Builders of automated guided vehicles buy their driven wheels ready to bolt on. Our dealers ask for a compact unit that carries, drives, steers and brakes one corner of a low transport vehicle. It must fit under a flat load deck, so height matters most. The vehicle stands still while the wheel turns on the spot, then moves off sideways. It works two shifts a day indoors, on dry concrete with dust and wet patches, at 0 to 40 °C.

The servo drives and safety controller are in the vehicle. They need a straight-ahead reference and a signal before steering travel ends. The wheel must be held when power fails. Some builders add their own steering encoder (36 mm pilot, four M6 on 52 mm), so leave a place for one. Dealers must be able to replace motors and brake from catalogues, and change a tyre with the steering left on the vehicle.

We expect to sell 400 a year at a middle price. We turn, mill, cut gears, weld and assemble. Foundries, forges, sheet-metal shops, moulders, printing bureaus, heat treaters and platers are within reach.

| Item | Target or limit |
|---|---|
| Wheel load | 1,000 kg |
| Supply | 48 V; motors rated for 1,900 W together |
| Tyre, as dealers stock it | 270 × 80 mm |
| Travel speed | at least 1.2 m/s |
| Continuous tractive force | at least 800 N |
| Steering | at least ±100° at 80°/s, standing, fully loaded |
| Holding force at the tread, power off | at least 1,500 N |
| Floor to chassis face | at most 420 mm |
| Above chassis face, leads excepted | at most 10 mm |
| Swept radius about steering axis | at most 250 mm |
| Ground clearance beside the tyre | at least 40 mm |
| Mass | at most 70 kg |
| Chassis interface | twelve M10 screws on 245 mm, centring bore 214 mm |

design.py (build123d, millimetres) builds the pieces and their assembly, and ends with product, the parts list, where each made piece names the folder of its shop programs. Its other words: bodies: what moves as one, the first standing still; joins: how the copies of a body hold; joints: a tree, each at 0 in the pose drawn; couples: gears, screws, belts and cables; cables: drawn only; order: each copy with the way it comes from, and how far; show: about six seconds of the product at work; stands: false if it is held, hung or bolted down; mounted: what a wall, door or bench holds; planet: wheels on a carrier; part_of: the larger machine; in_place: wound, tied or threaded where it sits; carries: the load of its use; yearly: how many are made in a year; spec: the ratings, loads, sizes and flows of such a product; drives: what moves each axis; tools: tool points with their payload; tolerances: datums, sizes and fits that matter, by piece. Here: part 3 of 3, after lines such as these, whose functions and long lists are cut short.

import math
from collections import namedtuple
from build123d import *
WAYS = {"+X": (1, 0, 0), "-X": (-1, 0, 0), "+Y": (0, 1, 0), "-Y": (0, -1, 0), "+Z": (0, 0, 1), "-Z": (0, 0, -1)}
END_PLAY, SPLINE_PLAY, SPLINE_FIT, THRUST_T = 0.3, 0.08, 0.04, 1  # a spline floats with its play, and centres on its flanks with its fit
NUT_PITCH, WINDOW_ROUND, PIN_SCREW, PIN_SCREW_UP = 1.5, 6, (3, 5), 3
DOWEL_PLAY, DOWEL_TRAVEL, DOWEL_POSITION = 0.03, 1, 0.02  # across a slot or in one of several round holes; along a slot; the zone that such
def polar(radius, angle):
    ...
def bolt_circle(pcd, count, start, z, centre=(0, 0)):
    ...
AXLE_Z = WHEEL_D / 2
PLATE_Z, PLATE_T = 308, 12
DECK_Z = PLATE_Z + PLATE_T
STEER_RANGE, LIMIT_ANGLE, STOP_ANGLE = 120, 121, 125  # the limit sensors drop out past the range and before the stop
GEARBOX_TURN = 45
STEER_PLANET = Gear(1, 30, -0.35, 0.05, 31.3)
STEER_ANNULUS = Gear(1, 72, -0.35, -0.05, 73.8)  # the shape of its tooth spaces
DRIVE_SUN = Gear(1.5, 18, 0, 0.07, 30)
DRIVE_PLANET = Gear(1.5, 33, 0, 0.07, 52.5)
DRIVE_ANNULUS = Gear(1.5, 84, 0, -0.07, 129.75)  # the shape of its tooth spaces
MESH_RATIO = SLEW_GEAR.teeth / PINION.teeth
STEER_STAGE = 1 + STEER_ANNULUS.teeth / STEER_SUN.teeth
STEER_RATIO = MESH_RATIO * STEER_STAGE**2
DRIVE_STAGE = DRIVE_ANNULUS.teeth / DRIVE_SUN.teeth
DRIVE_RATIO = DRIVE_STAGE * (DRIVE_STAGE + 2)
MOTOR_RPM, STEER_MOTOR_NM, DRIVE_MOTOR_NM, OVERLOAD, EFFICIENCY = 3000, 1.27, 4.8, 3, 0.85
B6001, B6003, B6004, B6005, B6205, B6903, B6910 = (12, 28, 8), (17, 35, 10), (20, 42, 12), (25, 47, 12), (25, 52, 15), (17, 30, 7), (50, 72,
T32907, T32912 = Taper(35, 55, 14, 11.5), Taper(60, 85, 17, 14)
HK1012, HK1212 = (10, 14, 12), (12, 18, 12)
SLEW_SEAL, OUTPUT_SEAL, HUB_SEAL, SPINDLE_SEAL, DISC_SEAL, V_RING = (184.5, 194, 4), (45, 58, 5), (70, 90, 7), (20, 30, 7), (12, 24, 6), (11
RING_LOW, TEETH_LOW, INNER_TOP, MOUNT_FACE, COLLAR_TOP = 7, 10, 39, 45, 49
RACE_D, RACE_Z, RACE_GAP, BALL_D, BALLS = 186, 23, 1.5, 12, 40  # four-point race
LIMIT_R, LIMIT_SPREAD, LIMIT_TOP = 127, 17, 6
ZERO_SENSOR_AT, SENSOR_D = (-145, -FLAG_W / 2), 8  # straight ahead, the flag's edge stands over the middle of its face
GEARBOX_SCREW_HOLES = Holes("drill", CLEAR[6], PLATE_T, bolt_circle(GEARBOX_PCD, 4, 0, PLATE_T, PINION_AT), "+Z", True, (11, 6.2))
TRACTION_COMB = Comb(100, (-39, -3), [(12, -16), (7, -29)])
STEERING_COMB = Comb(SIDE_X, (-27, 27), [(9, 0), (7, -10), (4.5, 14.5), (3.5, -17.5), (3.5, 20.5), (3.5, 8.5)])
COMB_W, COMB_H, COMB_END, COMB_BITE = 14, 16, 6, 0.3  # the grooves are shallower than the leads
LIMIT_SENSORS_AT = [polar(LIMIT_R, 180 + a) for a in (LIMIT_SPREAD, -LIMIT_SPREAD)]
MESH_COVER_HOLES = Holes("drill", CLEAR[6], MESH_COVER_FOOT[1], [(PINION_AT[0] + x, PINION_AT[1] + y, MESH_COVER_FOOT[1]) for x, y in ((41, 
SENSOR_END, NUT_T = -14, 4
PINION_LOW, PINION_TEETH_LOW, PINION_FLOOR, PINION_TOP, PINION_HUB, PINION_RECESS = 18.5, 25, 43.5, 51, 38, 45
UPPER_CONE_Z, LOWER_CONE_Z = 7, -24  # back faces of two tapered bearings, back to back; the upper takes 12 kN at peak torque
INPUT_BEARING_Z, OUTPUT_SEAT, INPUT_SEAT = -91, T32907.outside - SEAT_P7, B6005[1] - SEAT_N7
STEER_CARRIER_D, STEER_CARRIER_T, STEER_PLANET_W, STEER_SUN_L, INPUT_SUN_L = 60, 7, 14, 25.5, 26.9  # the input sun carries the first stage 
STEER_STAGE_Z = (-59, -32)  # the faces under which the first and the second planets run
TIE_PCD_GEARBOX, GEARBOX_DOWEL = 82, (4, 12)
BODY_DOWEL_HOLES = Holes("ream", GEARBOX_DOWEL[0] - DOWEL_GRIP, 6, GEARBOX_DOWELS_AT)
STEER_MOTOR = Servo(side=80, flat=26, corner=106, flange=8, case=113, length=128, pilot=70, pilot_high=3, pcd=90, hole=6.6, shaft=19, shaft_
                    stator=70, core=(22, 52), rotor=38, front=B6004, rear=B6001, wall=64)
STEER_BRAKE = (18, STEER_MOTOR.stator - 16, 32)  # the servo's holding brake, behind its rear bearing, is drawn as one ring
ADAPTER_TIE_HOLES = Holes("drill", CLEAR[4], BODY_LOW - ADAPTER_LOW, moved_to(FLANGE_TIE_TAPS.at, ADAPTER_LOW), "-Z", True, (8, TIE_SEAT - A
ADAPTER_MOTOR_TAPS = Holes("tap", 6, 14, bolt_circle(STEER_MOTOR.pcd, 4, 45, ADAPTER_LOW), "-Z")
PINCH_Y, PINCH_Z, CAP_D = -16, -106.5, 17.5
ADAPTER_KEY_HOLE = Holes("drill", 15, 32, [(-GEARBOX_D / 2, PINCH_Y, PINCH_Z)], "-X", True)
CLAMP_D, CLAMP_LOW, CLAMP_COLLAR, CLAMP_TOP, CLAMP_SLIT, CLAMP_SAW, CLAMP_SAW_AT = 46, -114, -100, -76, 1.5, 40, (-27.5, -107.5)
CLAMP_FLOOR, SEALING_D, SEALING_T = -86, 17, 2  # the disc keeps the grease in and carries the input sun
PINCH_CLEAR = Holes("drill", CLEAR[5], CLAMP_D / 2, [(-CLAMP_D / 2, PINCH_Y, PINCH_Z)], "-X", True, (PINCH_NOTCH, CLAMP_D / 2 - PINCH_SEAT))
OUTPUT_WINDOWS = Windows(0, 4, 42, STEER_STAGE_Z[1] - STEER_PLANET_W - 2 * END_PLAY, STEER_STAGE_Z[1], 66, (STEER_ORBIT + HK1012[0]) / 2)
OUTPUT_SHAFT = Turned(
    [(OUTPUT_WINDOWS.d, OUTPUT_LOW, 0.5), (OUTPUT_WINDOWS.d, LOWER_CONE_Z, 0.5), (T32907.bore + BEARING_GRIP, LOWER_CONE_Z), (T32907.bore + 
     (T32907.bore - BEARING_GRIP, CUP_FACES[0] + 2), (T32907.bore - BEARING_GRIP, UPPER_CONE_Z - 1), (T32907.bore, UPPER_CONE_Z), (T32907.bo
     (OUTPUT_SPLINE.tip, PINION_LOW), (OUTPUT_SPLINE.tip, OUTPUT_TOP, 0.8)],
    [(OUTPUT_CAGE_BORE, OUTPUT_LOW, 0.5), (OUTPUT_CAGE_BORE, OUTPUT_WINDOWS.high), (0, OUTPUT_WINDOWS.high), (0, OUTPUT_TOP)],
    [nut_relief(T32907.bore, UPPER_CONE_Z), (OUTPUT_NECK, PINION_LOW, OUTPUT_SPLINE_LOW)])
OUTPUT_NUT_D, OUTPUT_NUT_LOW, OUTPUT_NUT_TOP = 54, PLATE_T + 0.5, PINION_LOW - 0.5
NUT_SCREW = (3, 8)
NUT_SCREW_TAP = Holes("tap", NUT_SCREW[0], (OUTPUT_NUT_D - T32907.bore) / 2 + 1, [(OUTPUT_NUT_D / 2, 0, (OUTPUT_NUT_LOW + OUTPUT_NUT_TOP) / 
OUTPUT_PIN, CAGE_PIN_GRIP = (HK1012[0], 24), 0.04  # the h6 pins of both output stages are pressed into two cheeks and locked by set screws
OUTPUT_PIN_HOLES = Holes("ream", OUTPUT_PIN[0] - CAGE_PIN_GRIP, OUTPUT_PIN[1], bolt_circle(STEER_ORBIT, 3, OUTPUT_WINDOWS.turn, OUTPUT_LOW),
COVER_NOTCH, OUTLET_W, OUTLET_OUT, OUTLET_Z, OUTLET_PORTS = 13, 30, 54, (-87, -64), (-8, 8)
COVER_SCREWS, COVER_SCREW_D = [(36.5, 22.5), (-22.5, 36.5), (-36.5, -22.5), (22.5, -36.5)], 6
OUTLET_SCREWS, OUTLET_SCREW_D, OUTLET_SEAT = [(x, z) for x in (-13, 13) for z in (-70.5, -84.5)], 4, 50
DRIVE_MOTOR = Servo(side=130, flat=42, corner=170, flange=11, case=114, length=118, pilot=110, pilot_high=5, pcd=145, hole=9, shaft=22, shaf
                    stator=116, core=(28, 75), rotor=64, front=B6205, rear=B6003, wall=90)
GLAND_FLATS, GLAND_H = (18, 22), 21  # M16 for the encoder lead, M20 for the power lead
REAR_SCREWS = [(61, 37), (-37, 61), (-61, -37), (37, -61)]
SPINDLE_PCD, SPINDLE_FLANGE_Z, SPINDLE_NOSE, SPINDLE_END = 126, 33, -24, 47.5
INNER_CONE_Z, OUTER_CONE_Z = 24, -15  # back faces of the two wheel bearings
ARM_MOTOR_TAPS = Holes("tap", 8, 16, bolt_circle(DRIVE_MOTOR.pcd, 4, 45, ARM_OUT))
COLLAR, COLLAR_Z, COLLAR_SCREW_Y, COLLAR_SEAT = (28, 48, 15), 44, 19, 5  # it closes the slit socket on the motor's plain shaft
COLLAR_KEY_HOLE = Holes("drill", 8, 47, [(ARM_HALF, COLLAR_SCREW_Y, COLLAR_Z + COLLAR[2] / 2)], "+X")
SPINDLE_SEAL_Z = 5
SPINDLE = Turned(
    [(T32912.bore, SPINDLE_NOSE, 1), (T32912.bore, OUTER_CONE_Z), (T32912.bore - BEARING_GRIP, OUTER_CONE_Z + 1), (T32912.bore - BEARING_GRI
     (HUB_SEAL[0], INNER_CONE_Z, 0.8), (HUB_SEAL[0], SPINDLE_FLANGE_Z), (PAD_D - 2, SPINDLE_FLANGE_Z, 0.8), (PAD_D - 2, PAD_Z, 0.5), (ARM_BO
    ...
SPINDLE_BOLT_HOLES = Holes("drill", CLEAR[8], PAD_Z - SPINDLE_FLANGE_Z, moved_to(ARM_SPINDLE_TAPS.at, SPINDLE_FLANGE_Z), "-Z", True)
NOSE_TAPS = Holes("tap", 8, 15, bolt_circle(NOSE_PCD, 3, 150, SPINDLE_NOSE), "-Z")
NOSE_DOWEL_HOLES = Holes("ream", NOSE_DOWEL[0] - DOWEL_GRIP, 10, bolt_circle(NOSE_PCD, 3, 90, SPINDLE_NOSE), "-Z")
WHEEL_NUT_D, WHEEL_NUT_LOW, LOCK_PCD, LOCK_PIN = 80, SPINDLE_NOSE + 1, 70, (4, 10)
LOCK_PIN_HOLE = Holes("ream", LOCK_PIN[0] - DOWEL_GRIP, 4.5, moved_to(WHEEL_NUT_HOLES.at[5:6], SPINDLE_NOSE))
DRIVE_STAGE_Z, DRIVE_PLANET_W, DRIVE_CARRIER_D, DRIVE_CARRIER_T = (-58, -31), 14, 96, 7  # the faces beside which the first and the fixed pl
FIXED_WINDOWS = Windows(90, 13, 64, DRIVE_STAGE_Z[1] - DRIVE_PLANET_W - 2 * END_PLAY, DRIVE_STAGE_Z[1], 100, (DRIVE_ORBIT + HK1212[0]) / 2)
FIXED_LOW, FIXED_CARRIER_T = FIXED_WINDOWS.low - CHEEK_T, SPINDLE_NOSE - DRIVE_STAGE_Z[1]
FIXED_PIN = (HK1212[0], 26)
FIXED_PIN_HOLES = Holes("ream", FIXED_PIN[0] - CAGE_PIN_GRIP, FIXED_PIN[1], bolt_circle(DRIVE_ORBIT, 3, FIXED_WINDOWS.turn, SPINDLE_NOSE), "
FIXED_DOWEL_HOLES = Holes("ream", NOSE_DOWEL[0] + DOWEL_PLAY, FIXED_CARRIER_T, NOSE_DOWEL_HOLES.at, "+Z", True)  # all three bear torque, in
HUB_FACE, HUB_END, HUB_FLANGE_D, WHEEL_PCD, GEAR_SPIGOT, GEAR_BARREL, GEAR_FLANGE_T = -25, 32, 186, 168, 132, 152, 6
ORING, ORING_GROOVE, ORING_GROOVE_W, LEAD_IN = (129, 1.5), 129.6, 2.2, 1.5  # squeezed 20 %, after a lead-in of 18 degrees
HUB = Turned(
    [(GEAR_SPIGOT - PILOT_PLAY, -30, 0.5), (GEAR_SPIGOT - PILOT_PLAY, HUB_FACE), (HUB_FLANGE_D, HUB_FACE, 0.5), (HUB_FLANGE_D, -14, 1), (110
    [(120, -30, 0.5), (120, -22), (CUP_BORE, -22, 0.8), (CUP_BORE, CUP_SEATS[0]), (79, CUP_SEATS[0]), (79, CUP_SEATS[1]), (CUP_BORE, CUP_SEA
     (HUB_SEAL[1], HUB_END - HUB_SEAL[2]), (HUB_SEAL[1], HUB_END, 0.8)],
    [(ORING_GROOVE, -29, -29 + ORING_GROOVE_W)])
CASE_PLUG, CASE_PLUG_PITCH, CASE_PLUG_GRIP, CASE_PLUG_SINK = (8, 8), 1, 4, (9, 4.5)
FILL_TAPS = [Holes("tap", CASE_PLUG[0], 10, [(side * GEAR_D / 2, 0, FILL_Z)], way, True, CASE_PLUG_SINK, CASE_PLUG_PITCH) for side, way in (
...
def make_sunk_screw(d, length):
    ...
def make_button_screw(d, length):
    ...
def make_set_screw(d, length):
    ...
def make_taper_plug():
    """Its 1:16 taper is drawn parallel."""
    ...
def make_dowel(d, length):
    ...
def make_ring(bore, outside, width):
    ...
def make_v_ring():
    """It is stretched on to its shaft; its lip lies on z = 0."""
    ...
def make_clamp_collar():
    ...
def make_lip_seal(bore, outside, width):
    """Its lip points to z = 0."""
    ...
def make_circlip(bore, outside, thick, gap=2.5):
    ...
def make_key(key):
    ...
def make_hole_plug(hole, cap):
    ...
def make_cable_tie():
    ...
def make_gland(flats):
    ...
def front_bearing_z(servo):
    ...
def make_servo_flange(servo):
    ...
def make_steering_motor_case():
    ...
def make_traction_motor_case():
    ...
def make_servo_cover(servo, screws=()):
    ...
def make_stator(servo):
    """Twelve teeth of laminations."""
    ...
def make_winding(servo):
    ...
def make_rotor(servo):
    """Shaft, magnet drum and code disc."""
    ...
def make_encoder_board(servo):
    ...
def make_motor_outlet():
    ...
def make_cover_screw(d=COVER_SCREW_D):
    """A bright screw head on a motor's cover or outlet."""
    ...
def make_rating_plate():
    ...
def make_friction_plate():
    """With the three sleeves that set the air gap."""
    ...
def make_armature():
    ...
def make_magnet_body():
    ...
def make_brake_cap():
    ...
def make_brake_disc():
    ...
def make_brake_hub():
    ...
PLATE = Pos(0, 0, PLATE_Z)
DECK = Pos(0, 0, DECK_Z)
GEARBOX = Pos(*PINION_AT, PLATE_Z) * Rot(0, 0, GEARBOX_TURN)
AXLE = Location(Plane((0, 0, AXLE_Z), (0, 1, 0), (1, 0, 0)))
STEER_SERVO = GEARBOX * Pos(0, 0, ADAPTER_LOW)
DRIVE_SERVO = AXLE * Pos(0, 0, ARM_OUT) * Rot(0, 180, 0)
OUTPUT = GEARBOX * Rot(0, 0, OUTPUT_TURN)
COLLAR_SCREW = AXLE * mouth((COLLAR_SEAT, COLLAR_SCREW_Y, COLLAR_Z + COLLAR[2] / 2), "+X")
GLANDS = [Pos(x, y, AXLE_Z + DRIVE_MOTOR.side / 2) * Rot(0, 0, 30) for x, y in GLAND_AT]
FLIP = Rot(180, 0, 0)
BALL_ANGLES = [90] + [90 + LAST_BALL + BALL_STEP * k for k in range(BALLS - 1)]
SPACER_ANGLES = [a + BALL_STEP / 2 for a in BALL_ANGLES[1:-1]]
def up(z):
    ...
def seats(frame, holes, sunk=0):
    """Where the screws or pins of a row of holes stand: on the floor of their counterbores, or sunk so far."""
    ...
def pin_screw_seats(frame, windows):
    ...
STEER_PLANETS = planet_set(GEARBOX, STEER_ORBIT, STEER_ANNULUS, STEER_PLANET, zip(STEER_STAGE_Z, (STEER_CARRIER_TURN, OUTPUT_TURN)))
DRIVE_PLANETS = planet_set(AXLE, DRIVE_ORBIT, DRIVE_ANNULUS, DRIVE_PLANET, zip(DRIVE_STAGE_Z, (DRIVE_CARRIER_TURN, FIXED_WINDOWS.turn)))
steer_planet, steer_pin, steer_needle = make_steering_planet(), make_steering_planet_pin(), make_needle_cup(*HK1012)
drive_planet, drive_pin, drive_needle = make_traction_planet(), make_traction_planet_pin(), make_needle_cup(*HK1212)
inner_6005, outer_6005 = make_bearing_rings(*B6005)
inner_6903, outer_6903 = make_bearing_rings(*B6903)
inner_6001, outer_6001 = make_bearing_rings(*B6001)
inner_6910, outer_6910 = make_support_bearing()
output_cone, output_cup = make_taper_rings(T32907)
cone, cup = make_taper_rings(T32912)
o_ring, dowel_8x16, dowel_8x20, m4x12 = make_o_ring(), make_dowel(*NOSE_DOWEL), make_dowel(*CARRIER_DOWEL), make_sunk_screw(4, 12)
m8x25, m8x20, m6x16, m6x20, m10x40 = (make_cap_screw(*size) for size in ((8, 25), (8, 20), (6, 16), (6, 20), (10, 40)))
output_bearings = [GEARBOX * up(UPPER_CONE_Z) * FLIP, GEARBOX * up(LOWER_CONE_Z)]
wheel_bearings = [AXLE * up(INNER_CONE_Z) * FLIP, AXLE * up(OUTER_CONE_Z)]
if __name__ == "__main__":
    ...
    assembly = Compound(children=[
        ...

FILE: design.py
        *[place * make_button_screw(6, 10) for place in seats(DECK, MESH_COVER_HOLES)],  # Pinion cover screw
        OUTPUT * make_output_shaft(),  # Output shaft-1
        GEARBOX * make_output_nut(),  # Output nut-1
        seats(GEARBOX, NUT_SCREW_TAP, (OUTPUT_NUT_D - T32907.bore) / 2 - NUT_SCREW[1])[0] * make_set_screw(*NUT_SCREW),  # Nut screw-1
        GEARBOX * up(UPPER_CONE_Z) * make_lip_seal(*OUTPUT_SEAL),  # Output seal-1
        *[place * output_cone for place in output_bearings],  # Output bearing inner
        *[place * output_cup for place in output_bearings],  # Output bearing outer
        GEARBOX * up(INPUT_BEARING_Z) * inner_6005,  # Input bearing inner-1
        GEARBOX * up(INPUT_BEARING_Z) * outer_6005,  # Input bearing outer-1
        GEARBOX * make_gearbox_flange(),  # Gearbox flange-1
        *[place * m6x16 for place in seats(PLATE, GEARBOX_SCREW_HOLES)],  # Gearbox screw
        *[place * make_dowel(*GEARBOX_DOWEL) for place in seats(GEARBOX, BODY_DOWEL_HOLES, BODY_DOWEL_HOLES.depth)],  # Gearbox dowel
        GEARBOX * make_gearbox_ring(),  # Gearbox ring-1
        *[place * steer_pin for place in STEER_PLANETS[:3]],  # Steering planet pin
        *[place * make_dowel(*OUTPUT_PIN) for place in seats(OUTPUT, OUTPUT_PIN_HOLES, OUTPUT_PIN[1])],  # Output planet pin
        *[place * make_set_screw(*PIN_SCREW) for place in pin_screw_seats(OUTPUT, OUTPUT_WINDOWS)],  # Output pin screw
        *[place * up(-END_PLAY - STEER_PLANET_W) * steer_planet for place in STEER_PLANETS],  # Steering planet
        *[place * up(-END_PLAY - (STEER_PLANET_W + HK1012[2]) / 2) * steer_needle for place in STEER_PLANETS],  # Steering needle cup
        GEARBOX * up(STEER_STAGE_Z[0]) * Rot(0, 0, STEER_CARRIER_TURN) * make_steering_carrier(),  # Steering carrier-1
        GEARBOX * up(CLAMP_FLOOR) * Rot(0, 0, INPUT_SUN_TURN) * make_input_sun(),  # Input sun-1
        GEARBOX * up(STEER_STAGE_Z[0] + THRUST_T) * Rot(0, 0, STEER_CARRIER_TURN) * make_steering_sun(),  # Steering sun-1
        GEARBOX * up(STEER_STAGE_Z[0]) * make_thrust_disc(),  # Thrust disc-1
        GEARBOX * up(CLAMP_FLOOR - SEALING_T) * make_sealing_disc(),  # Sealing disc-1
        GEARBOX * make_input_clamp(),  # Input clamp-1
        seats(GEARBOX, PINCH_CLEAR)[0] * make_cap_screw(5, 20),  # Pinch screw-1
        GEARBOX * make_motor_adapter(),  # Motor adapter-1
        *[place * make_cap_screw(4, 80) for place in seats(GEARBOX, ADAPTER_TIE_HOLES)],  # Tie bolt
        seats(GEARBOX, ADAPTER_KEY_HOLE)[0] * make_hole_plug(ADAPTER_KEY_HOLE, CAP_D),  # Hole plug-1
        STEER_SERVO * make_servo_flange(STEER_MOTOR),  # Steering motor flange-1
        STEER_SERVO * make_steering_motor_case(),  # Steering motor case-1
        STEER_SERVO * make_servo_cover(STEER_MOTOR, COVER_SCREWS),  # Steering motor cover-1
        *[STEER_SERVO * Pos(x, y, -STEER_MOTOR.case) * make_cover_screw() for x, y in COVER_SCREWS],  # Steering cover screw
        STEER_SERVO * make_motor_outlet(),  # Steering motor outlet-1
        *[STEER_SERVO * mouth((x, OUTLET_SEAT, z), "-Y") * make_cover_screw(OUTLET_SCREW_D) for x, z in OUTLET_SCREWS],  # Steering outlet screw
        STEER_SERVO * make_stator(STEER_MOTOR),  # Steering stator-1
        STEER_SERVO * make_winding(STEER_MOTOR),  # Steering winding-1
        STEER_SERVO * make_rotor(STEER_MOTOR),  # Steering rotor-1
        STEER_SERVO * up(front_bearing_z(STEER_MOTOR)) * make_ring(*STEER_MOTOR.front),  # Steering motor front bearing-1
        STEER_SERVO * up(-STEER_MOTOR.wall) * FLIP * make_ring(*STEER_MOTOR.rear),  # Steering motor rear bearing-1
        STEER_SERVO * up(-STEER_MOTOR.wall - STEER_MOTOR.rear[2]) * FLIP * make_ring(*STEER_BRAKE),  # Steering brake-1
        STEER_SERVO * make_encoder_board(STEER_MOTOR),  # Steering encoder board-1
        *[place * m6x20 for place in seats(GEARBOX, ADAPTER_MOTOR_TAPS, -STEER_MOTOR.flange)],  # Steering motor screw
        AXLE * make_wheel_carrier(),  # Wheel carrier-1
        seats(AXLE, COLLAR_KEY_HOLE, 0.2)[0] * make_hole_plug(COLLAR_KEY_HOLE, 11),  # Arm plug-1
        AXLE * make_spindle(),  # Spindle-1
        *[place * m8x25 for place in seats(AXLE, SPINDLE_BOLT_HOLES)],  # Spindle screw
        *[place * cone for place in wheel_bearings],  # Wheel bearing cone
        *[place * cup for place in wheel_bearings],  # Wheel bearing cup
        AXLE * up(HUB_END - HUB_SEAL[2]) * make_lip_seal(*HUB_SEAL),  # Hub seal-1
        AXLE * make_hub(),  # Hub-1
        *[AXLE * up((low + high) / 2) * o_ring for _, low, high in (HUB.grooves[0], END_DISC.grooves[0])],  # O-ring
        AXLE * make_wheel_nut(),  # Wheel nut-1
        seats(AXLE, LOCK_PIN_HOLE, LOCK_PIN_HOLE.depth)[0] * make_dowel(*LOCK_PIN),  # Lock pin-1
        AXLE * make_fixed_carrier(),  # Fixed carrier-1
        *[place * dowel_8x16 for place in seats(AXLE, NOSE_DOWEL_HOLES, NOSE_DOWEL_HOLES.depth)],  # Nose dowel
        *[place * m8x20 for place in seats(AXLE, NOSE_TAPS, -FIXED_CARRIER_T)],  # Nose screw
        *[place * drive_pin for place in DRIVE_PLANETS[:3]],  # Traction planet pin
        *[place * make_dowel(*FIXED_PIN) for place in seats(AXLE, FIXED_PIN_HOLES, FIXED_PIN[1])],  # Fixed planet pin
        *[place * make_set_screw(*PIN_SCREW) for place in pin_screw_seats(AXLE, FIXED_WINDOWS)],  # Fixed pin screw
        *[place * up(-END_PLAY - DRIVE_PLANET_W) * drive_planet for place in DRIVE_PLANETS],  # Traction planet
        *[place * up(-END_PLAY - (DRIVE_PLANET_W + HK1212[2]) / 2) * drive_needle for place in DRIVE_PLANETS],  # Traction needle cup
        AXLE * up(DRIVE_STAGE_Z[0]) * Rot(0, 0, DRIVE_CARRIER_TURN) * make_traction_carrier(),  # Traction carrier-1
        AXLE * up(DRIVE_STAGE_Z[0] + THRUST_T) * Rot(0, 0, DRIVE_CARRIER_TURN) * make_second_sun(),  # Second sun-1
        AXLE * up(DRIVE_STAGE_Z[0]) * make_thrust_washer(),  # Thrust washer-1
        AXLE * up(FIRST_SUN_Z) * Rot(0, 0, FIRST_SUN_TURN) * make_first_sun(),  # First sun-1
        AXLE * make_intermediate_shaft(),  # Intermediate shaft-1
        AXLE * up(COLLAR_Z) * make_clamp_collar(),  # Clamp collar-1
        COLLAR_SCREW * m6x16,  # Collar screw-1
        AXLE * Location(key_plane(BRAKE_KEY)) * make_key(BRAKE_KEY),  # Small key-1
        AXLE * up(SPINDLE_NOSE - 1) * make_circlip(16.2, 21, 1),  # Bearing circlip-1
        AXLE * up(FIRST_SUN_Z - 1) * make_circlip(11.5, 16, 1),  # Shaft circlip-1
        *[AXLE * up(low + (CLIP_W - 1) / 2) * make_circlip(d, 14.5, 1) for d, low, _ in INTERMEDIATE_SHAFT.grooves[2:4]],  # Brake circlip
        AXLE * up(MOUNT_WALL) * make_v_ring(),  # V-ring-1
        AXLE * up(SPINDLE_NOSE) * inner_6903,  # Spindle bearing inner-1
        AXLE * up(SPINDLE_NOSE) * outer_6903,  # Spindle bearing outer-1
        AXLE * up(SPINDLE_SEAL_Z) * make_lip_seal(*SPINDLE_SEAL),  # Spindle seal-1
        AXLE * make_ring_gear(),  # Ring gear-1
        *[place * make_sunk_screw(5, 16) for place in seats(AXLE, GEAR_SCREW_HOLES)],  # Ring gear screw
        *[seats(AXLE, hole)[0] * up(CASE_PLUG[1] - CASE_PLUG_GRIP) * make_taper_plug() for hole in FILL_TAPS],  # Gear case plug
        AXLE * make_end_disc(),  # End disc-1
        *[place * m4x12 for place in seats(AXLE, DISC_SCREW_HOLES)],  # End disc screw
        AXLE * up(SUPPORT_Z) * inner_6910,  # Support bearing inner-1
        AXLE * up(SUPPORT_Z) * outer_6910,  # Support bearing outer-1
        AXLE * up(DISC_Z - B6001[2]) * inner_6001,  # Disc bearing inner-1
        AXLE * up(DISC_Z - B6001[2]) * outer_6001,  # Disc bearing outer-1
        AXLE * up(DISC_SEAL_Z) * FLIP * make_lip_seal(*DISC_SEAL),  # Disc seal-1
        AXLE * make_rim(),  # Rim-1
        AXLE * make_tyre(),  # Tyre-1
        *[place * m8x25 for place in seats(AXLE, RIM_HOLES)],  # Wheel screw
        DRIVE_SERVO * make_servo_flange(DRIVE_MOTOR),  # Traction motor flange-1
        DRIVE_SERVO * make_traction_motor_case(),  # Traction motor case-1
        DRIVE_SERVO * make_servo_cover(DRIVE_MOTOR),  # Traction motor cover-1
        *[DRIVE_SERVO * Pos(x, y, -DRIVE_MOTOR.length) * make_cover_screw() for x, y in REAR_SCREWS],  # Traction cover screw
        DRIVE_SERVO * make_rating_plate(),  # Rating plate-1
        GLANDS[0] * make_gland(GLAND_FLATS[0]),  # Encoder gland-1
        GLANDS[1] * make_gland(GLAND_FLATS[1]),  # Power gland-1
        DRIVE_SERVO * make_stator(DRIVE_MOTOR),  # Traction stator-1
        DRIVE_SERVO * make_winding(DRIVE_MOTOR),  # Traction winding-1
        DRIVE_SERVO * make_rotor(DRIVE_MOTOR),  # Traction rotor-1
        DRIVE_SERVO * up(front_bearing_z(DRIVE_MOTOR)) * make_ring(*DRIVE_MOTOR.front),  # Traction motor front bearing-1
        DRIVE_SERVO * up(-DRIVE_MOTOR.wall) * FLIP * make_ring(*DRIVE_MOTOR.rear),  # Traction motor rear bearing-1
        DRIVE_SERVO * make_encoder_board(DRIVE_MOTOR),  # Traction encoder board-1
        *[place * m8x25 for place in seats(AXLE, ARM_MOTOR_TAPS, -DRIVE_MOTOR.flange)],  # Traction motor screw
        AXLE * make_side_plate(),  # Side plate-1
        *[place * m8x25 for place in seats(AXLE, FOOT_HOLES)],  # Side plate screw

        *[place * dowel_8x20 for place in seats(AXLE, FOOT_DOWEL_HOLES, FOOT_DOWEL_HOLES.depth)],  # Side plate dowel
        *[place * dowel_8x16 for place in seats(AXLE, SIDE_DOWEL_HOLES, SIDE_DOWEL_HOLES.depth)],  # Brake plate dowel
        AXLE * make_brake_plate(),  # Brake plate-1
        *[place * make_sunk_screw(10, 25) for place in seats(AXLE, MOUNT_UPPER_HOLES)],  # Upper brake plate screw
        *[place * make_sunk_screw(8, 20) for place in seats(AXLE, MOUNT_LOWER_HOLES)],  # Lower brake plate screw
        AXLE * make_friction_plate(),  # Brake friction plate-1
        AXLE * make_brake_hub(),  # Brake hub-1
        AXLE * make_brake_disc(),  # Brake disc-1
        AXLE * make_armature(),  # Brake armature-1
        *[AXLE * Pos(*point) * make_ring(SPRING[0] - 2.4, *SPRING) for point in bolt_circle(SPRING_PCD, 6, 0, MAGNET_Z - SPRING[1])],  # Brake spring
        AXLE * up(MAGNET_Z - COIL[2]) * make_ring(*COIL),  # Brake coil-1
        AXLE * make_magnet_body(),  # Brake magnet-1
        AXLE * make_brake_cap(),  # Brake cap-1
        Pos(*BRAKE_TIE) * make_cable_tie(),  # Cable tie-1
        *[place * make_cap_screw(5, 40) for place in seats(AXLE, MOUNT_BRAKE_TAPS, BRAKE_BACK + BRAKE_NOTCH_DEEP - BRAKE_FACE)],  # Brake screw
    ])


# ---------------------------------------------------------------- the product
def copies(name, count, first=1):
    return [f"{name}-{k}" for k in range(first, first + count)]


def ones(*names):
    return [f"{name}-1" for name in names]


def made(name, material, finish, **more):
    return {name: {"folder": name.lower().replace(" ", "_"), "material": material, "finish": finish, **more}}


def standard(name, size, finish="blackened steel"):
    return {name: {"bought": size, "finish": finish}}


def unit(bought, parts, **more):
    """The parts of one bought unit: name, then material, finish and grams."""
    return {name: {"bought": bought, "material": material, "finish": finish, "grams": grams, **more} for name, (material, finish, grams) in parts.items()}


def spot(place):
    return [round(v, 3) for v in place.position]


def put(names, way=None, travel=60):
    names = [names] if isinstance(names, str) else names
    return {"put": names, "from": way, "travel": travel} if way else {"put": names}


def group(name, *steps):
    return {"group": name, "steps": list(steps)}


def through_filling_hole(name, angle):
    turn = (90 - angle + 180) % 360 - 180
    step = {"put": [name], "path": [[0, -45, 0], [0, 0, 60]]}
    return {**step, "turn": {"at": [0, 0, DECK_Z], "axis": UP, "angle": turn}} if turn else step


def planet_steps(train, way, pin=None, sides=None):
    """Each planet with its needle cup, then its pin; an output stage's planets go in through the windows."""
    steps = []
    for k in range(3):
        number = k + (4 if sides else 1)
        name = f"{train} planet {number}"
        steps += [group(name, put(f"{train} planet-{number}"), put(f"{train} needle cup-{number}", way, 25)), put(f"@{name}", sides[k] if sides else way, 50),
                  put(f"{pin or train} planet pin-{k + 1}", way, 40), *([put(f"{pin} pin screw-{k + 1}", sides[k], 15)] if sides else [])]
    return steps


def fine_thread(male, d, low, high):
    return [{"male": male, "d": d, "pitch": NUT_PITCH, "from": [0, 0, low], "to": [0, 0, high]}]


def close_holes(holes):
    """Dowel holes that are reamed in one set-up and gauged for their places."""
    middles = [Vector(point) - Vector(WAYS[holes.way]) * holes.depth / 2 for point in holes.at]
    return {"features": [{"at": [round(v, 3) for v in middle], "d": holes.d, "position": DOWEL_POSITION} for middle in middles]}


UP, DOWN, MOTOR_SIDE, BRAKE_SIDE = [0, 0, 1], [0, 0, -1], [1, 0, 0], [-1, 0, 0]
ADAPTER_FRONT, ADAPTER_BACK, FRONT, BACK = [*polar(1, 180 + GEARBOX_TURN), 0], [*polar(1, GEARBOX_TURN), 0], [0, -1, 0], [0, 1, 0]
OUTPUT_SIDES = [[*polar(1, GEARBOX_TURN + OUTPUT_TURN + 120 * k), 0] for k in range(3)]
FIXED_SIDES = [[0, *polar(1, FIXED_WINDOWS.turn + 120 * k)] for k in range(3)]
ALLOY, CASE_STEEL, ALUMINIUM, IRON = "alloy steel 42CrMo4", "case-hardening steel 16MnCr5", "aluminium 6061-T6", "ductile iron"
BLACK, ANODISED, PAINT, RUBBER = "blackened steel", "black anodised", "black paint", "black rubber"
STEER_SERVO_NAME = "servo motor 80 frame 48 V 400 W 3000 rpm with 17-bit encoder and 24 V holding brake 1.3 N m"
DRIVE_SERVO_NAME = "servo motor 130 frame 48 V 1500 W 3000 rpm with 17-bit encoder"
BRAKE_NAME = "spring-applied brake size 08, 24 V 25 W, 8 N m"
STEERING_MOTOR_PARTS = ones("Steering motor flange", "Steering motor case", "Steering motor cover", "Steering motor outlet", "Steering stator", "Steering winding",
                            "Steering motor front bearing", "Steering motor rear bearing", "Steering encoder board", "Steering brake") + copies("Steering cover screw", 4) + copies("Steering outlet screw", 4)
TRACTION_MOTOR_PARTS = ones("Traction motor flange", "Traction motor case", "Traction motor cover", "Rating plate", "Traction stator", "Traction winding",
                            "Traction motor front bearing", "Traction motor rear bearing", "Traction encoder board", "Encoder gland", "Power gland") + copies("Traction cover screw", 4)
BRAKE_PARTS = ones("Brake friction plate", "Brake armature", "Brake coil", "Brake magnet", "Brake cap") + copies("Brake spring", 6)
RACE_FILL = sorted([*zip(copies("Slewing ball", BALLS), BALL_ANGLES), *zip(copies("Ball spacer", BALLS - 2), SPACER_ANGLES)], key=lambda item: abs(item[1] - 270))
SENSOR_THREAD = [{"male": True, "d": SENSOR_D, "pitch": 1, "from": [0, 0, SENSOR_END], "to": [0, 0, PLATE_T + LIMIT_TOP]}]
SLEEVE_Z, SLEEVE_WAY = DECK_Z + INNER_TOP + 15, [0.15, -1, -0.7]
TRACTION_SLEEVE, STEERING_SLEEVE = (9, 8), (-13, 14)


def lead(comb, groove, finish, start, *points):
    """Out of its sleeve, down through the grommet, through its clamp, and on to its plug."""
    (d, lane), (x, y), side = comb.leads[groove], start, math.copysign(1, comb.x)
    u, v = TRACTION_SLEEVE if x > 0 else STEERING_SLEEVE
    mouth_at = [u + 0.8 * (x - 11 * side), v + y / 4, SLEEVE_Z - y / 4]
    held = [[[along, lane, PLATE_Z - d / 2], [side, 0, 0]] for along in (56 * side, comb.x + side * COMB_W / 2)]
    return {"d": d, "finish": finish, "through": [["ring", mouth_at, SLEEVE_WAY], ["steered", [x, y, DECK_Z + 18], DOWN], *(["steered", *point] for point in (*held, *points))]}


def sleeve(x, y):
    """A harness on its way to the vehicle."""
    return {"d": 20, "finish": "#26272b plastic", "through": [["ring", [x - 2.5, y + 16, SLEEVE_Z + 9], [0.15, -1, -0.4]], ["ring", [x, y + 1, SLEEVE_Z + 1], SLEEVE_WAY]]}


def brake_core(x):
    return {"d": 2, "finish": RUBBER, "through": [["steered", [x, BRAKE_TIE[1], BRAKE_TIE[2] - 3], [0.3, -1, 0.6]], ["steered", [x + 6, 33, AXLE_Z + 46], [0.3, -1, 0.5]],
                                                  ["steered", [x + 9, 19, AXLE_Z + 47.5], [0, -1, -0.6]]]}


def gland_mouth(k):
    return spot(GLANDS[k] * up(GLAND_H))


def outlet_port(k):
    return spot(STEER_SERVO * Pos(OUTLET_PORTS[k], (STEER_MOTOR.side / 2 + OUTLET_OUT) / 2, OUTLET_Z[1] + 14))


def sensor_lead(groove, finish, start, sensor):
    """It loops down behind its clamp and up into the sensor's tail."""
    (x, y), lane, tail = sensor, STEERING_COMB.leads[groove][1], PLATE_Z + SENSOR_END - 4
    turn = SIDE_OUT - 11
    return lead(STEERING_COMB, groove, finish, start, [[turn, lane, tail + 2], DOWN], [[(turn + x) / 2, (lane + y) / 2, tail - 13], [x - turn, y - lane, 0]], [[x, y, tail], UP])


product = {
    "name": "AGV steering drive wheel unit",
    "yearly": 400,
    "part_of": "automated guided vehicle",
    "stands": False,
    "mounted": ["Outer ring-1"],  # the vehicle's body guards the wheel
    "pieces": {
        **made("Outer ring", ALLOY, BLACK), **made("Inner ring", ALLOY, BLACK), **made("Filling plug", "steel C45", BLACK), **made("Ball spacer", "PA6", "white plastic"),
        **made("Zero flag", "mild steel S235", BLACK), **made("Cable bracket", "stainless steel 304", "stainless steel"), **made("Main plate", "structural steel S355", BLACK),
        **made("Pinion", CASE_STEEL, BLACK), **made("Pinion cover", "PA12", "black plastic"), **made("Retaining disc", "stainless steel 303", "stainless steel"),
        **made("Output shaft", ALLOY, "steel", threads=fine_thread(True, T32907.bore, OUTPUT_SHAFT.grooves[0][2], PINION_LOW)),
        **made("Output nut", ALLOY, BLACK, threads=fine_thread(False, T32907.bore, UPPER_CONE_Z, OUTPUT_NUT_TOP)),
        **made("Gearbox flange", ALUMINIUM, ANODISED), **made("Gearbox ring", ALLOY, "#cdb99c paint"), **made("Motor adapter", ALUMINIUM, ANODISED),
        **made("Steering planet pin", CASE_STEEL, "steel"), **made("Steering planet", CASE_STEEL, "steel"), **made("Steering sun", CASE_STEEL, "steel"),
        **made("Input sun", CASE_STEEL, "steel"), **made("Steering carrier", ALLOY, "steel"), **made("Input clamp", "steel C45", "steel"),
        **made("Sealing disc", ALUMINIUM, "aluminium"), **made("Thrust disc", "spring steel", "steel"), **made("Thrust washer", "spring steel", "steel"),
        **made("Wheel carrier", IRON, PAINT), **made("Hub", IRON, PAINT), **made("Traction lead clamp", "PA12", "black plastic"), **made("Steering lead clamp", "PA12", "black plastic"),
        **made("Spindle", ALLOY, "steel", threads=fine_thread(True, T32912.bore, SPINDLE_NOSE, SPINDLE.grooves[0][1])),
        **made("Wheel nut", "steel C45", "steel", threads=fine_thread(False, T32912.bore, WHEEL_NUT_LOW, OUTER_CONE_Z)),
        **made("Fixed carrier", ALLOY, "steel"), **made("Traction carrier", ALLOY, "steel"), **made("Traction planet pin", CASE_STEEL, "steel"),
        **made("Traction planet", CASE_STEEL, "steel"), **made("First sun", CASE_STEEL, "steel"), **made("Second sun", CASE_STEEL, "steel"),
        **made("Intermediate shaft", ALLOY, "steel"), **made("Ring gear", ALLOY, BLACK), **made("End disc", "steel C45", BLACK), **made("Rim", IRON, PAINT),
        **made("Side plate", "mild steel S235", BLACK), **made("Brake plate", "mild steel S235", BLACK),
        # The turned rim goes to a polyurethane caster, who blasts it, coats it with bonding agent, pours the tread on to it and turns it true
        **unit("hot-cast polyurethane tread 93 Shore A, 270 x 80, rated 1,200 kg at 6 km/h", {"Tyre": ("polyurethane rubber", "#2b2b2b rubber", 1840)}),
        # Screws are class 10.9, set with medium threadlocker, and plugs with sealant. Ball bearings are sealed, with C3 clearance
        # The race and the steering gearbox are packed with grease; the wheel's gear case takes 120 ml of fluid grease through its plugs
        **standard("Slewing ball", f"BALL {BALL_D}", "steel"), **standard("Plug pin", "ISO2338 6x28", "steel"), **standard("Lock pin", "ISO2338 4x10", "steel"),
        **standard("Carrier dowel", "ISO2338 8x20", "steel"), **standard("Gearbox dowel", "ISO2338 4x12", "steel"), **standard("Nose dowel", "ISO2338 8x16", "steel"),
        **standard("Side plate dowel", "ISO2338 8x20", "steel"), **standard("Brake plate dowel", "ISO2338 8x16", "steel"),
        **unit("hardened dowel pin ISO 8734 16x26", {"Plate stop": ("bearing steel 100Cr6", "steel", 40)}),
        **unit("hardened and ground pin ISO 8734 10 h6 x 24", {"Output planet pin": ("bearing steel 100Cr6", "steel", 14.5)}),
        **unit("hardened and ground pin ISO 8734 12 h6 x 26", {"Fixed planet pin": ("bearing steel 100Cr6", "steel", 22.5)}),
        **standard("Nut screw", "ISO4026 M3x8"), **standard("End disc screw", "ISO10642 M4x12"),
        **standard("Output pin screw", "ISO4026 M3x5"), **standard("Fixed pin screw", "ISO4026 M3x5"), **standard("Collar screw", "ISO4762 M6x16"), **standard("Lead clamp screw", "ISO4762 M5x25"),
        **standard("Flag screw", "ISO10642 M4x8"), **standard("Ring screw", "ISO4762 M10x40"), **standard("Bracket screw", "ISO7380 M6x10"),
        **standard("Plate screw", "ISO4762 M10x60"), **standard("Sensor nut", "ISO4035 M8x1", "nickel"), **standard("Pinion screw", "ISO10642 M6x16", "zinc steel"), **standard("Pinion cover screw", "ISO7380 M6x10"),
        **standard("Gearbox screw", "ISO4762 M6x16"), **standard("Pinch screw", "ISO4762 M5x20"), **standard("Tie bolt", "ISO4762 M4x80"),
        **standard("Steering motor screw", "ISO4762 M6x20"), **standard("Spindle screw", "ISO4762 M8x25"), **standard("Nose screw", "ISO4762 M8x20"),
        **standard("Ring gear screw", "ISO10642 M5x16"), **standard("Wheel screw", "ISO4762 M8x25"), **standard("Traction motor screw", "ISO4762 M8x25"),
        **standard("Side plate screw", "ISO4762 M8x25"), **standard("Upper brake plate screw", "ISO10642 M10x25"), **standard("Lower brake plate screw", "ISO10642 M8x20"),
        **standard("Brake screw", "ISO4762 M5x40"), **standard("O-ring", f"ORING {ORING[0]}x{ORING[1]}", RUBBER),  # drawn free; it stretches 0.5 % onto its groove
        **standard("Input bearing inner", "BEARING 6005", "steel"), **standard("Input bearing outer", "BEARING 6005", "steel"),
        **unit("tapered roller bearing 32907, 35 x 55 x 14", {"Output bearing inner": ("bearing steel 100Cr6", "steel", 80), "Output bearing outer": ("bearing steel 100Cr6", "steel", 42)}),
        **unit("ball bearing 6910-2RS, 50 x 72 x 12", {"Support bearing inner": ("bearing steel 100Cr6", "steel", 50), "Support bearing outer": ("bearing steel 100Cr6", "steel", 82)}),
        **standard("Spindle bearing inner", "BEARING 6903", "steel"), **standard("Spindle bearing outer", "BEARING 6903", "steel"),
        **standard("Disc bearing inner", "BEARING 6001", "steel"), **standard("Disc bearing outer", "BEARING 6001", "steel"),
        **unit("tapered roller bearing 32912, 60 x 85 x 17", {"Wheel bearing cone": ("bearing steel 100Cr6", "steel", 190), "Wheel bearing cup": ("bearing steel 100Cr6", "steel", 90)}),
        **unit("drawn cup needle bearing HK1012", {"Steering needle cup": ("bearing steel 100Cr6", "steel", 5)}),
        **unit("drawn cup needle bearing HK1212", {"Traction needle cup": ("bearing steel 100Cr6", "steel", 9)}),
        **unit("parallel key DIN 6885 A 4x4x20", {"Small key": ("steel C45", "steel", 2.4)}),
        **unit("one-piece clamp collar 28 x 48 x 15", {"Clamp collar": ("steel", BLACK, 125)},
               threads=[{"male": False, "d": 6, "pitch": 1, "from": [-CLAMP_SLIT / 2, COLLAR_SCREW_Y, COLLAR[2] / 2], "to": [-14, COLLAR_SCREW_Y, COLLAR[2] / 2]}]),
        **unit("grease nipple DIN 71412 A M6", {"Grease nipple": ("steel", "zinc steel", 2.7)}, threads=[{"male": True, "d": 6, "pitch": 1, "from": [0, 0, 0], "to": [0, 0, -5.5]}]),
        **unit("taper screw plug DIN 906 M8x1", {"Gear case plug": ("steel", BLACK, 2.2)},
               threads=[{"male": True, "d": CASE_PLUG[0], "pitch": CASE_PLUG_PITCH, "from": [0, 0, 0], "to": [0, 0, -CASE_PLUG[1]]}]),
        **unit("circlip DIN 471 17x1", {"Bearing circlip": ("spring steel", BLACK, 1)}, flexible=True),
        **unit("circlip DIN 471 12x1", {"Shaft circlip": ("spring steel", BLACK, 0.6)}, flexible=True),
        **unit("circlip DIN 471 11x1", {"Brake circlip": ("spring steel", BLACK, 0.5)}, flexible=True),
        # Lip seals are drawn as fitted: as sold, their rims are oversize and their lips undersize
        **unit("slewing ring seal strip, NBR, with a foot for a groove 2 x 3, cut to length and bonded to a ring", {"Slewing seal": ("rubber NBR", RUBBER, 10)}),
        **unit("radial shaft seal NBR 45 x 58 x 5", {"Output seal": ("rubber NBR", RUBBER, 9)}),
        **unit("V-ring NBR V-12A", {"V-ring": ("rubber NBR", RUBBER, 0.7)}),
        **unit("radial shaft seal NBR 70 x 90 x 7", {"Hub seal": ("rubber NBR", RUBBER, 22)}),
        **unit("radial shaft seal NBR 20 x 30 x 7", {"Spindle seal": ("rubber NBR", RUBBER, 4)}),
        **unit("radial shaft seal NBR 12 x 24 x 6", {"Disc seal": ("rubber NBR", RUBBER, 3)}),
        **unit("cable grommet 66 bore for a 74 hole", {"Grommet": ("rubber EPDM", "#3a3b40 rubber", 13)}),
        **unit("cable tie 2.5 x 100", {"Cable tie": ("PA6", "white plastic", 0.3)}, flexible=True),
        **unit("rubber plug for a 15 hole", {"Hole plug": ("rubber NBR", RUBBER, 1.5)}),
        **unit("rubber plug for an 8 hole", {"Arm plug": ("rubber NBR", RUBBER, 0.5)}),
        **unit("inductive proximity sensor M8x1 24 V, 2 mm range", {"Limit sensor": ("brass", "nickel", 12)}, threads=SENSOR_THREAD),
        # All three sensors look up, and their nuts set them 1 mm under the ring or the flag
        **unit("inductive proximity sensor M8x1 24 V, 2 mm range, normally open", {"Zero sensor": ("brass", "nickel", 12)}, threads=SENSOR_THREAD),
        **unit(STEER_SERVO_NAME, {
            "Steering motor flange": ("aluminium", ANODISED, 130), "Steering motor case": ("aluminium", ANODISED, 760), "Steering motor cover": ("aluminium", ANODISED, 110),
            "Steering cover screw": ("steel", "zinc steel", 1), "Steering motor outlet": ("PA6", "black plastic", 25), "Steering stator": ("steel", "steel", 430),
            "Steering winding": ("copper", "copper", 220), "Steering rotor": ("steel", "steel", 465), "Steering motor front bearing": ("steel", "steel", 69),
            "Steering motor rear bearing": ("steel", "steel", 22), "Steering encoder board": ("FR4", "green plastic", 9), "Steering brake": ("steel", BLACK, 450), "Steering outlet screw": ("steel", "zinc steel", 0.3)}),
        **unit(DRIVE_SERVO_NAME, {
            "Traction motor flange": ("aluminium", ANODISED, 530), "Traction motor case": ("aluminium", ANODISED, 1300), "Traction motor cover": ("aluminium", ANODISED, 200),
            "Rating plate": ("aluminium", "white paint", 1), "Encoder gland": ("brass", "nickel", 20), "Power gland": ("brass", "nickel", 32),
            "Traction cover screw": ("steel", "zinc steel", 1), "Traction stator": ("steel", "steel", 1800),
            "Traction winding": ("copper", "copper", 900), "Traction rotor": ("steel", "steel", 1400), "Traction motor front bearing": ("steel", "steel", 130),
            "Traction motor rear bearing": ("steel", "steel", 39), "Traction encoder board": ("FR4", "green plastic", 25)}),
        **unit(BRAKE_NAME, {
            "Brake friction plate": ("steel", BLACK, 230), "Brake hub": ("steel", "steel", 49), "Brake disc": ("aluminium", "#8a5a3c plastic", 60), "Brake armature": ("steel", BLACK, 215),
            "Brake spring": ("spring steel", "steel", 1.5), "Brake coil": ("copper", "copper", 170), "Brake magnet": ("steel", BLACK, 1000), "Brake cap": ("PA6", "black plastic", 8)}),
    },
    # Balls and spacers travel round at half the steering speed, needles and rollers roll, and the carriers float on their suns: each is fixed to one body
    "bodies": {
        "ring": ones("Outer ring", "Zero flag", "Flag screw") + copies("Slewing seal", 2),
        "steered": ones("Inner ring", "Filling plug", "Plug pin", "Cable bracket", "Grommet", "Main plate", "Pinion cover", "Plate stop", "Zero sensor", "Grease nipple", "Traction lead clamp", "Steering lead clamp",
                        "Gearbox flange", "Output seal", "Gearbox ring", "Motor adapter", "Input bearing outer", "Hole plug", "Wheel carrier", "Arm plug", "Spindle", "Wheel nut", "Lock pin",
                        "Fixed carrier", "Spindle bearing outer", "Spindle seal", "Side plate", "Brake plate", "Support bearing outer", "Cable tie")
        + [name for name, _ in RACE_FILL] + copies("Ring screw", 8) + copies("Pinion cover screw", 2) + copies("Bracket screw", 4) + copies("Plate screw", 4) + copies("Carrier dowel", 2) + copies("Lead clamp screw", 4)
        + copies("Limit sensor", 2) + copies("Sensor nut", 6) + copies("Output bearing outer", 2) + copies("Gearbox screw", 4) + copies("Gearbox dowel", 2) + copies("Tie bolt", 4)
        + copies("Steering motor screw", 4) + copies("Spindle screw", 6) + copies("Wheel bearing cone", 2) + copies("Nose dowel", 3) + copies("Nose screw", 3)
        + copies("Fixed planet pin", 3) + copies("Fixed pin screw", 3) + copies("Traction motor screw", 4) + copies("Side plate screw", 2) + copies("Side plate dowel", 2) + copies("Brake plate dowel", 2)
        + copies("Upper brake plate screw", 2) + copies("Lower brake plate screw", 2) + copies("Brake screw", 3) + STEERING_MOTOR_PARTS + TRACTION_MOTOR_PARTS + BRAKE_PARTS,
        "pinion": ones("Pinion", "Retaining disc", "Pinion screw", "Output shaft", "Output nut", "Nut screw") + copies("Output bearing inner", 2) + copies("Output planet pin", 3)
        + copies("Output pin screw", 3),
        "steering carrier": ones("Steering carrier", "Steering sun", "Thrust disc") + copies("Steering planet pin", 3),
        "steering rotor": ones("Steering rotor", "Input clamp", "Pinch screw", "Input sun", "Sealing disc", "Input bearing inner"),
        "wheel": ones("Hub", "Hub seal", "Ring gear", "End disc", "Disc bearing outer", "Disc seal", "Support bearing inner", "Rim", "Tyre") + copies("Wheel bearing cup", 2) + copies("O-ring", 2)
        + copies("Ring gear screw", 4) + copies("Gear case plug", 2) + copies("End disc screw", 12) + copies("Wheel screw", 8),
        "traction carrier": ones("Traction carrier", "Second sun", "Thrust washer") + copies("Traction planet pin", 3),
        "traction rotor": ones("Traction rotor", "Intermediate shaft", "Clamp collar", "Collar screw", "First sun", "Shaft circlip", "Bearing circlip", "Spindle bearing inner", "Disc bearing inner",
                               "V-ring", "Small key", "Brake hub", "Brake disc") + copies("Brake circlip", 2),
        **{f"{train.lower()} planet {k}": [f"{train} planet-{k}", f"{train} needle cup-{k}"] for train in ("Steering", "Traction") for k in range(1, 7)},
    },
    "joins": [
        *[[pin, seat, "press"] for pins, seat in (
            (copies("Slewing seal", 2), "Outer ring-1"), (["Plate stop-1"], "Main plate-1"), (["Plug pin-1"], "Inner ring-1"), (copies("Carrier dowel", 2) + ["Arm plug-1"], "Wheel carrier-1"),
            (copies("Gearbox dowel", 2), "Gearbox ring-1"), (copies("Output bearing outer", 2) + ["Output seal-1"], "Gearbox flange-1"), (["Input bearing outer-1", "Hole plug-1"], "Motor adapter-1"),
            (["Output bearing inner-2"] + copies("Output planet pin", 3), "Output shaft-1"), (copies("Steering planet pin", 3), "Steering carrier-1"),
            (ones("Input bearing inner", "Sealing disc"), "Input clamp-1"), (copies("Nose dowel", 3) + ["Spindle seal-1"], "Spindle-1"),
            (copies("Wheel bearing cup", 2) + ["Hub seal-1"], "Hub-1"), (copies("Fixed planet pin", 3) + ["Lock pin-1"], "Fixed carrier-1"),
            (copies("Traction planet pin", 3), "Traction carrier-1"), (ones("Disc bearing outer", "Disc seal", "Support bearing inner"), "End disc-1"),
            (copies("Side plate dowel", 2) + copies("Brake plate dowel", 2), "Side plate-1"), (ones("Spindle bearing inner", "V-ring"), "Intermediate shaft-1")) for pin in pins],
        *[[f"{train} needle cup-{k}", f"{train} planet-{k}", "press"] for train in ("Steering", "Traction") for k in range(1, 7)],
        ["Input clamp-1", "Steering rotor-1", "clamp"], ["Clamp collar-1", "Intermediate shaft-1", "clamp"], ["Intermediate shaft-1", "Traction rotor-1", "clamp"],
        ["Grommet-1", "Cable bracket-1", "snap"], ["Tyre-1", "Rim-1", "glue"],
    ],
    "joints": [
        {"name": "steer", "type": "hinge", "on": "ring", "moves": "steered", "at": [0, 0, DECK_Z + RACE_Z], "axis": UP, "range": [-STEER_RANGE, STEER_RANGE]},
        {"name": "wheel", "type": "hinge", "on": "steered", "moves": "wheel", "at": spot(AXLE), "axis": MOTOR_SIDE},
        *[{"name": name, "type": "hinge", "on": "steered", "moves": name, "at": spot(GEARBOX * up(z)), "axis": UP}
          for name, z in (("pinion", 0), ("steering carrier", STEER_STAGE_Z[0]), ("steering rotor", INPUT_BEARING_Z))],
        *[{"name": name, "type": "hinge", "on": "steered", "moves": name, "at": spot(AXLE * up(z)), "axis": MOTOR_SIDE} for name, z in (("traction carrier", DRIVE_STAGE_Z[0]), ("traction rotor", SPINDLE_NOSE))],
        *[{"name": f"steering planet {k}", "type": "hinge", "on": "steering carrier" if k < 4 else "pinion", "moves": f"steering planet {k}", "at": spot(place * up(-STEER_PLANET_W / 2)), "axis": UP}
          for k, place in enumerate(STEER_PLANETS, 1)],
        *[{"name": f"traction planet {k}", "type": "hinge", "on": "traction carrier" if k < 4 else "steered", "moves": f"traction planet {k}", "at": spot(place * up(-DRIVE_PLANET_W / 2)), "axis": MOTOR_SIDE}
          for k, place in enumerate(DRIVE_PLANETS, 1)],
    ],
    "couples": [
        {"follows": "pinion", "drive": "steer", "ratio": MESH_RATIO, "between": ["Pinion-1", "Outer ring-1"], "planet": True},
        *[{"follows": f"steering planet {k}", "drive": "steering carrier" if k < 4 else "pinion", "ratio": -STEER_ANNULUS.teeth / STEER_PLANET.teeth,
           "between": [f"Steering planet-{k}", "Gearbox ring-1"], "planet": True} for k in range(1, 7)],
        {"follows": "steering carrier", "drive": "steering planet 4", "ratio": -STEER_STAGE * STEER_PLANET.teeth / STEER_ANNULUS.teeth, "between": ["Steering sun-1", "Steering planet-4"], "planet": True},
        {"follows": "steering rotor", "drive": "steering carrier", "ratio": STEER_STAGE, "between": ["Input sun-1", "Steering planet-1"], "planet": True},
        *[{"follows": f"traction planet {k}", "drive": "wheel", "ratio": DRIVE_ANNULUS.teeth / DRIVE_PLANET.teeth * (1 + DRIVE_STAGE if k < 4 else 1),
           "between": [f"Traction planet-{k}", "Ring gear-1"], "planet": True} for k in range(1, 7)],
        {"follows": "traction carrier", "drive": "traction planet 4", "ratio": -DRIVE_PLANET.teeth / DRIVE_SUN.teeth, "between": ["Second sun-1", "Traction planet-4"], "planet": True},
        {"follows": "traction rotor", "drive": "traction carrier", "ratio": DRIVE_RATIO / DRIVE_STAGE, "between": ["First sun-1", "Traction planet-1"], "planet": True},
    ],
    "drives": [
        {"joint": "steer", "by": ["Steering stator-1", "Steering rotor-1"], "rated": int(STEER_MOTOR_NM * STEER_RATIO * EFFICIENCY), "peak": int(OVERLOAD * STEER_MOTOR_NM * STEER_RATIO * EFFICIENCY),
         "speed": int(6 * MOTOR_RPM / STEER_RATIO), "brake": True},
        {"joint": "wheel", "by": ["Traction stator-1", "Traction rotor-1"], "rated": int(DRIVE_MOTOR_NM * DRIVE_RATIO * EFFICIENCY), "peak": int(OVERLOAD * DRIVE_MOTOR_NM * DRIVE_RATIO * EFFICIENCY),
         "speed": int(6 * MOTOR_RPM / DRIVE_RATIO), "brake": True},
    ],
    "tolerances": {"Spindle": close_holes(NOSE_DOWEL_HOLES), "Fixed carrier": close_holes(FIXED_DOWEL_HOLES)},
    "tools": [{"on": "Outer ring-1", "at": [0, 0, DECK_Z + MOUNT_FACE], "payload_kg": 1000}],
    "carries": [{"on": ["Tyre-1"], "newtons": 9810, "way": UP}],
    # The leads are rated for a twist of 180 degrees a metre. From their clamps under the main plate they hang free for 700 mm, in a loop above the grommet, before the vehicle
    # clamps them: 171 degrees a metre at full lock. They are drawn short and end on the ring
    # The fuses, the servo drives and the stop circuit are in the vehicle; the stop circuit takes the torque off both drives and cuts both brake coils.
    # 48 V 40 A (120 A for 2 s), traction drive: traction motor, by the 12 mm lead, 3 x 6 mm2 and a screen.
    # 48 V 11 A (33 A for 2 s), steering drive: steering motor, by the 9 mm lead, 4 x 1.5 mm2 and 2 x 0.5 mm2.
    # 24 V 0.4 A, the steering drive's brake output: the steering motor's brake, by the two thin cores of that lead.
    # 5 V 0.2 A, each drive's encoder input: the two encoder boards, by the shielded 7 mm leads.
    # 24 V 1.1 A, the traction drive's brake output: brake coil, by the 4.5 mm lead, 2 x 0.75 mm2.
    # 24 V 0.05 A, the steering drive's limit and home inputs: three sensors, by the 3.5 mm leads; the limits are closed inside the range.
    "cables": [
        lead(TRACTION_COMB, 0, RUBBER, (7, 0), [gland_mouth(1), DOWN]),
        lead(TRACTION_COMB, 1, "#2a3fb0 plastic", (16, -9), [gland_mouth(0), DOWN]),
        lead(STEERING_COMB, 0, RUBBER, (-12, 1), [[-127, 1, 259], [-0.3, -0.1, -1]], [[-142, -26, 215], [-0.25, -1, -0.7]], [[-156, -66, 190], [-0.4, -1, -0.8]], [outlet_port(0), DOWN]),
        lead(STEERING_COMB, 1, RUBBER, (-10, -10), [[-123, -19, 253], [-0.25, -0.3, -1]], [[-133, -40, 210], [-0.25, -0.6, -1]], [[-143, -66, 175], [-0.2, -0.6, -1]], [outlet_port(1), DOWN]),
        lead(STEERING_COMB, 2, RUBBER, (-4, 16), [[-123, 31, 257], [-0.3, 0.25, -1]], [[-130, 38, 205], [0, 0.15, -1]], [list(BRAKE_TIE), DOWN], [[*BRAKE_TIE[:2], BRAKE_TIE[2] - 4], DOWN]),
        brake_core(BRAKE_TIE[0] - 1), brake_core(BRAKE_TIE[0] + 1.2),
        sleeve(*TRACTION_SLEEVE), sleeve(*STEERING_SLEEVE),
        sensor_lead(3, "#8c8f94 plastic", (-3, -17), LIMIT_SENSORS_AT[0]),
        sensor_lead(4, "#8c8f94 plastic", (-13, 17), LIMIT_SENSORS_AT[1]),
        sensor_lead(5, "#a2552a plastic", (-16, 9), ZERO_SENSOR_AT),
    ],
    "order": [
        group("slewing ring",
              put("Outer ring-1"), put("Zero flag-1", DOWN), put("Flag screw-1", DOWN), put("Inner ring-1", DOWN),
              *[through_filling_hole(name, angle) for name, angle in RACE_FILL],
              {"put": ["Filling plug-1"], "path": [[0, -45, 0], [0, 0, 60]]}, put("Plug pin-1", UP), put("Slewing seal-1", UP), put("Slewing seal-2", DOWN)),
        group("output shaft", put("Output shaft-1"), *planet_steps("Steering", DOWN, "Output", OUTPUT_SIDES), put(["Output bearing inner-2", "Output bearing outer-2"], UP, 80)),
        group("steering first stage", put("Steering carrier-1"), put("Thrust disc-1", DOWN, 20), *planet_steps("Steering", DOWN)),
        group("input clamp", put("Input clamp-1"), put("Sealing disc-1", DOWN, 40), put(ones("Input bearing inner", "Input bearing outer"), UP), put("Pinch screw-1", ADAPTER_FRONT)),
        group("adapter", put("Motor adapter-1"), put("@input clamp", DOWN, 90)),
        group("steering gearmotor",
              put("Gearbox flange-1"), put("@output shaft", DOWN, 90), put(["Output bearing inner-1", "Output bearing outer-1"], UP), put("Output seal-1", UP),
              put("Output nut-1", UP), put("Nut screw-1", ADAPTER_BACK, 20),
              group("gearbox ring", put("Gearbox ring-1"), put(copies("Gearbox dowel", 2), UP)), put("@gearbox ring", DOWN),
              put("Steering sun-1", DOWN), put("@steering first stage", DOWN), put("Input sun-1", DOWN), put("@adapter", DOWN),
              put(copies("Tie bolt", 4), DOWN, 130), put(STEERING_MOTOR_PARTS + ["Steering rotor-1"], DOWN), put(copies("Steering motor screw", 4), DOWN, 150), put("Hole plug-1", ADAPTER_FRONT)),
        group("spindle", put("Spindle-1"), put("Spindle seal-1", MOTOR_SIDE), put(["Spindle bearing inner-1", "Spindle bearing outer-1"], BRAKE_SIDE), put(copies("Nose dowel", 3), BRAKE_SIDE)),
        group("hub", put("Hub-1"), put(["Wheel bearing cup-1", "Wheel bearing cone-1"], MOTOR_SIDE), put("Hub seal-1", MOTOR_SIDE), put("O-ring-1", BRAKE_SIDE)),
        group("shaft", put("Intermediate shaft-1"), put("Clamp collar-1", MOTOR_SIDE, 30), put("Collar screw-1", BACK, 30)),
        group("fixed stage", put("Fixed carrier-1"), *planet_steps("Traction", BRAKE_SIDE, "Fixed", FIXED_SIDES), put("Lock pin-1", MOTOR_SIDE, 20)),
        group("traction first stage", put("Traction carrier-1"), put("Thrust washer-1", BRAKE_SIDE, 20), *planet_steps("Traction", BRAKE_SIDE)),
        group("end disc", put("End disc-1"), put(["Disc bearing inner-1", "Disc bearing outer-1"], MOTOR_SIDE), put("Disc seal-1", BRAKE_SIDE), put("O-ring-2", MOTOR_SIDE),
              put(["Support bearing inner-1", "Support bearing outer-1"], BRAKE_SIDE)),
        group("tyred rim", put("Rim-1"), put("Tyre-1", BRAKE_SIDE, 100)),
        group("leg", put("Side plate-1"), put(copies("Side plate dowel", 2), UP), put(copies("Brake plate dowel", 2), BRAKE_SIDE), put("Brake plate-1", BRAKE_SIDE),
              put(copies("Upper brake plate screw", 2) + copies("Lower brake plate screw", 2), BRAKE_SIDE)),
        group("traction unit",
              put("Wheel carrier-1"), put(copies("Carrier dowel", 2), UP), put("@spindle", BRAKE_SIDE, 130), put(copies("Spindle screw", 6), BRAKE_SIDE, 130), put("@hub", BRAKE_SIDE, 110),
              put(["Wheel bearing cup-2", "Wheel bearing cone-2"], BRAKE_SIDE), put("Wheel nut-1", BRAKE_SIDE), put("@shaft", MOTOR_SIDE, 200), put("Bearing circlip-1", BRAKE_SIDE, 120),
              put("@fixed stage", BRAKE_SIDE, 120), put(copies("Nose screw", 3), BRAKE_SIDE, 120), put("Second sun-1", BRAKE_SIDE, 110), put("@traction first stage", BRAKE_SIDE, 110),
              put("First sun-1", BRAKE_SIDE, 80), put("Shaft circlip-1", BRAKE_SIDE, 70), put("Ring gear-1", BRAKE_SIDE, 110), put(copies("Ring gear screw", 4), BRAKE_SIDE, 110),
              put("@end disc", BRAKE_SIDE, 70), put(copies("End disc screw", 12), BRAKE_SIDE), put("Gear case plug-1", BACK, 30), put("Gear case plug-2", FRONT, 30),
              put("@tyred rim", BRAKE_SIDE, 180), put(copies("Wheel screw", 8), BRAKE_SIDE, 110),
              put(TRACTION_MOTOR_PARTS + ["Traction rotor-1"], MOTOR_SIDE), put(copies("Traction motor screw", 4), MOTOR_SIDE, 130), put("Arm plug-1", BACK, 20),
              put("V-ring-1", BRAKE_SIDE), put("@leg", BRAKE_SIDE, 70),
              put("Brake circlip-1", BRAKE_SIDE), put("Small key-1", BACK, 10), put("Brake hub-1", BRAKE_SIDE), put("Brake circlip-2", BRAKE_SIDE),
              put(BRAKE_PARTS + ["Brake disc-1"], BRAKE_SIDE), put(copies("Brake screw", 3), BRAKE_SIDE)),
        put("Main plate-1"), put("Plate stop-1", UP), put("Grease nipple-1", DOWN, 20),
        put(copies("Limit sensor", 2) + ["Zero sensor-1"], UP), put(copies("Sensor nut", 3), UP), put(copies("Sensor nut", 3, 4), DOWN, 25),
        put("@steering gearmotor", DOWN, 70), put(copies("Gearbox screw", 4), UP), put("@slewing ring", UP), put(copies("Ring screw", 8), UP),
        put("Pinion-1", UP), put("Retaining disc-1", UP), put("Pinion screw-1", UP),
        put("Pinion cover-1", UP), put(copies("Pinion cover screw", 2), UP),
        group("cable bracket", put("Cable bracket-1"), put("Grommet-1", UP, 20)), put("@cable bracket", UP), put(copies("Bracket screw", 4), UP),
        put(ones("Traction lead clamp", "Steering lead clamp"), DOWN, 30), put(copies("Lead clamp screw", 4), DOWN, 40),
        put("@traction unit", DOWN, 230), put(copies("Plate screw", 4), DOWN, 80), put(copies("Side plate screw", 2), DOWN, 40), {"put": ["Cable tie-1"], "in_place": "tied"},
    ],
    "show": [
        {"move": {"wheel": 360}, "seconds": 1.2, "steady": True},
        {"move": {"steer": 100, "wheel": 720}, "seconds": 1.4},
        {"move": {"steer": -100, "wheel": 1260}, "seconds": 2.4},
        {"move": {"steer": 0, "wheel": 1620}, "seconds": 1.4},
    ],
    "spec": {"grams": 64000, "volts": 48, "watts": 1900,
             "loads": [{"on": "Tyre-1", "newtons": 9810, "way": UP, "at": [0, 0, 0]}, {"joint": "wheel", "newton_metres": 127}, {"joint": "steer", "newton_metres": 211}]},
}
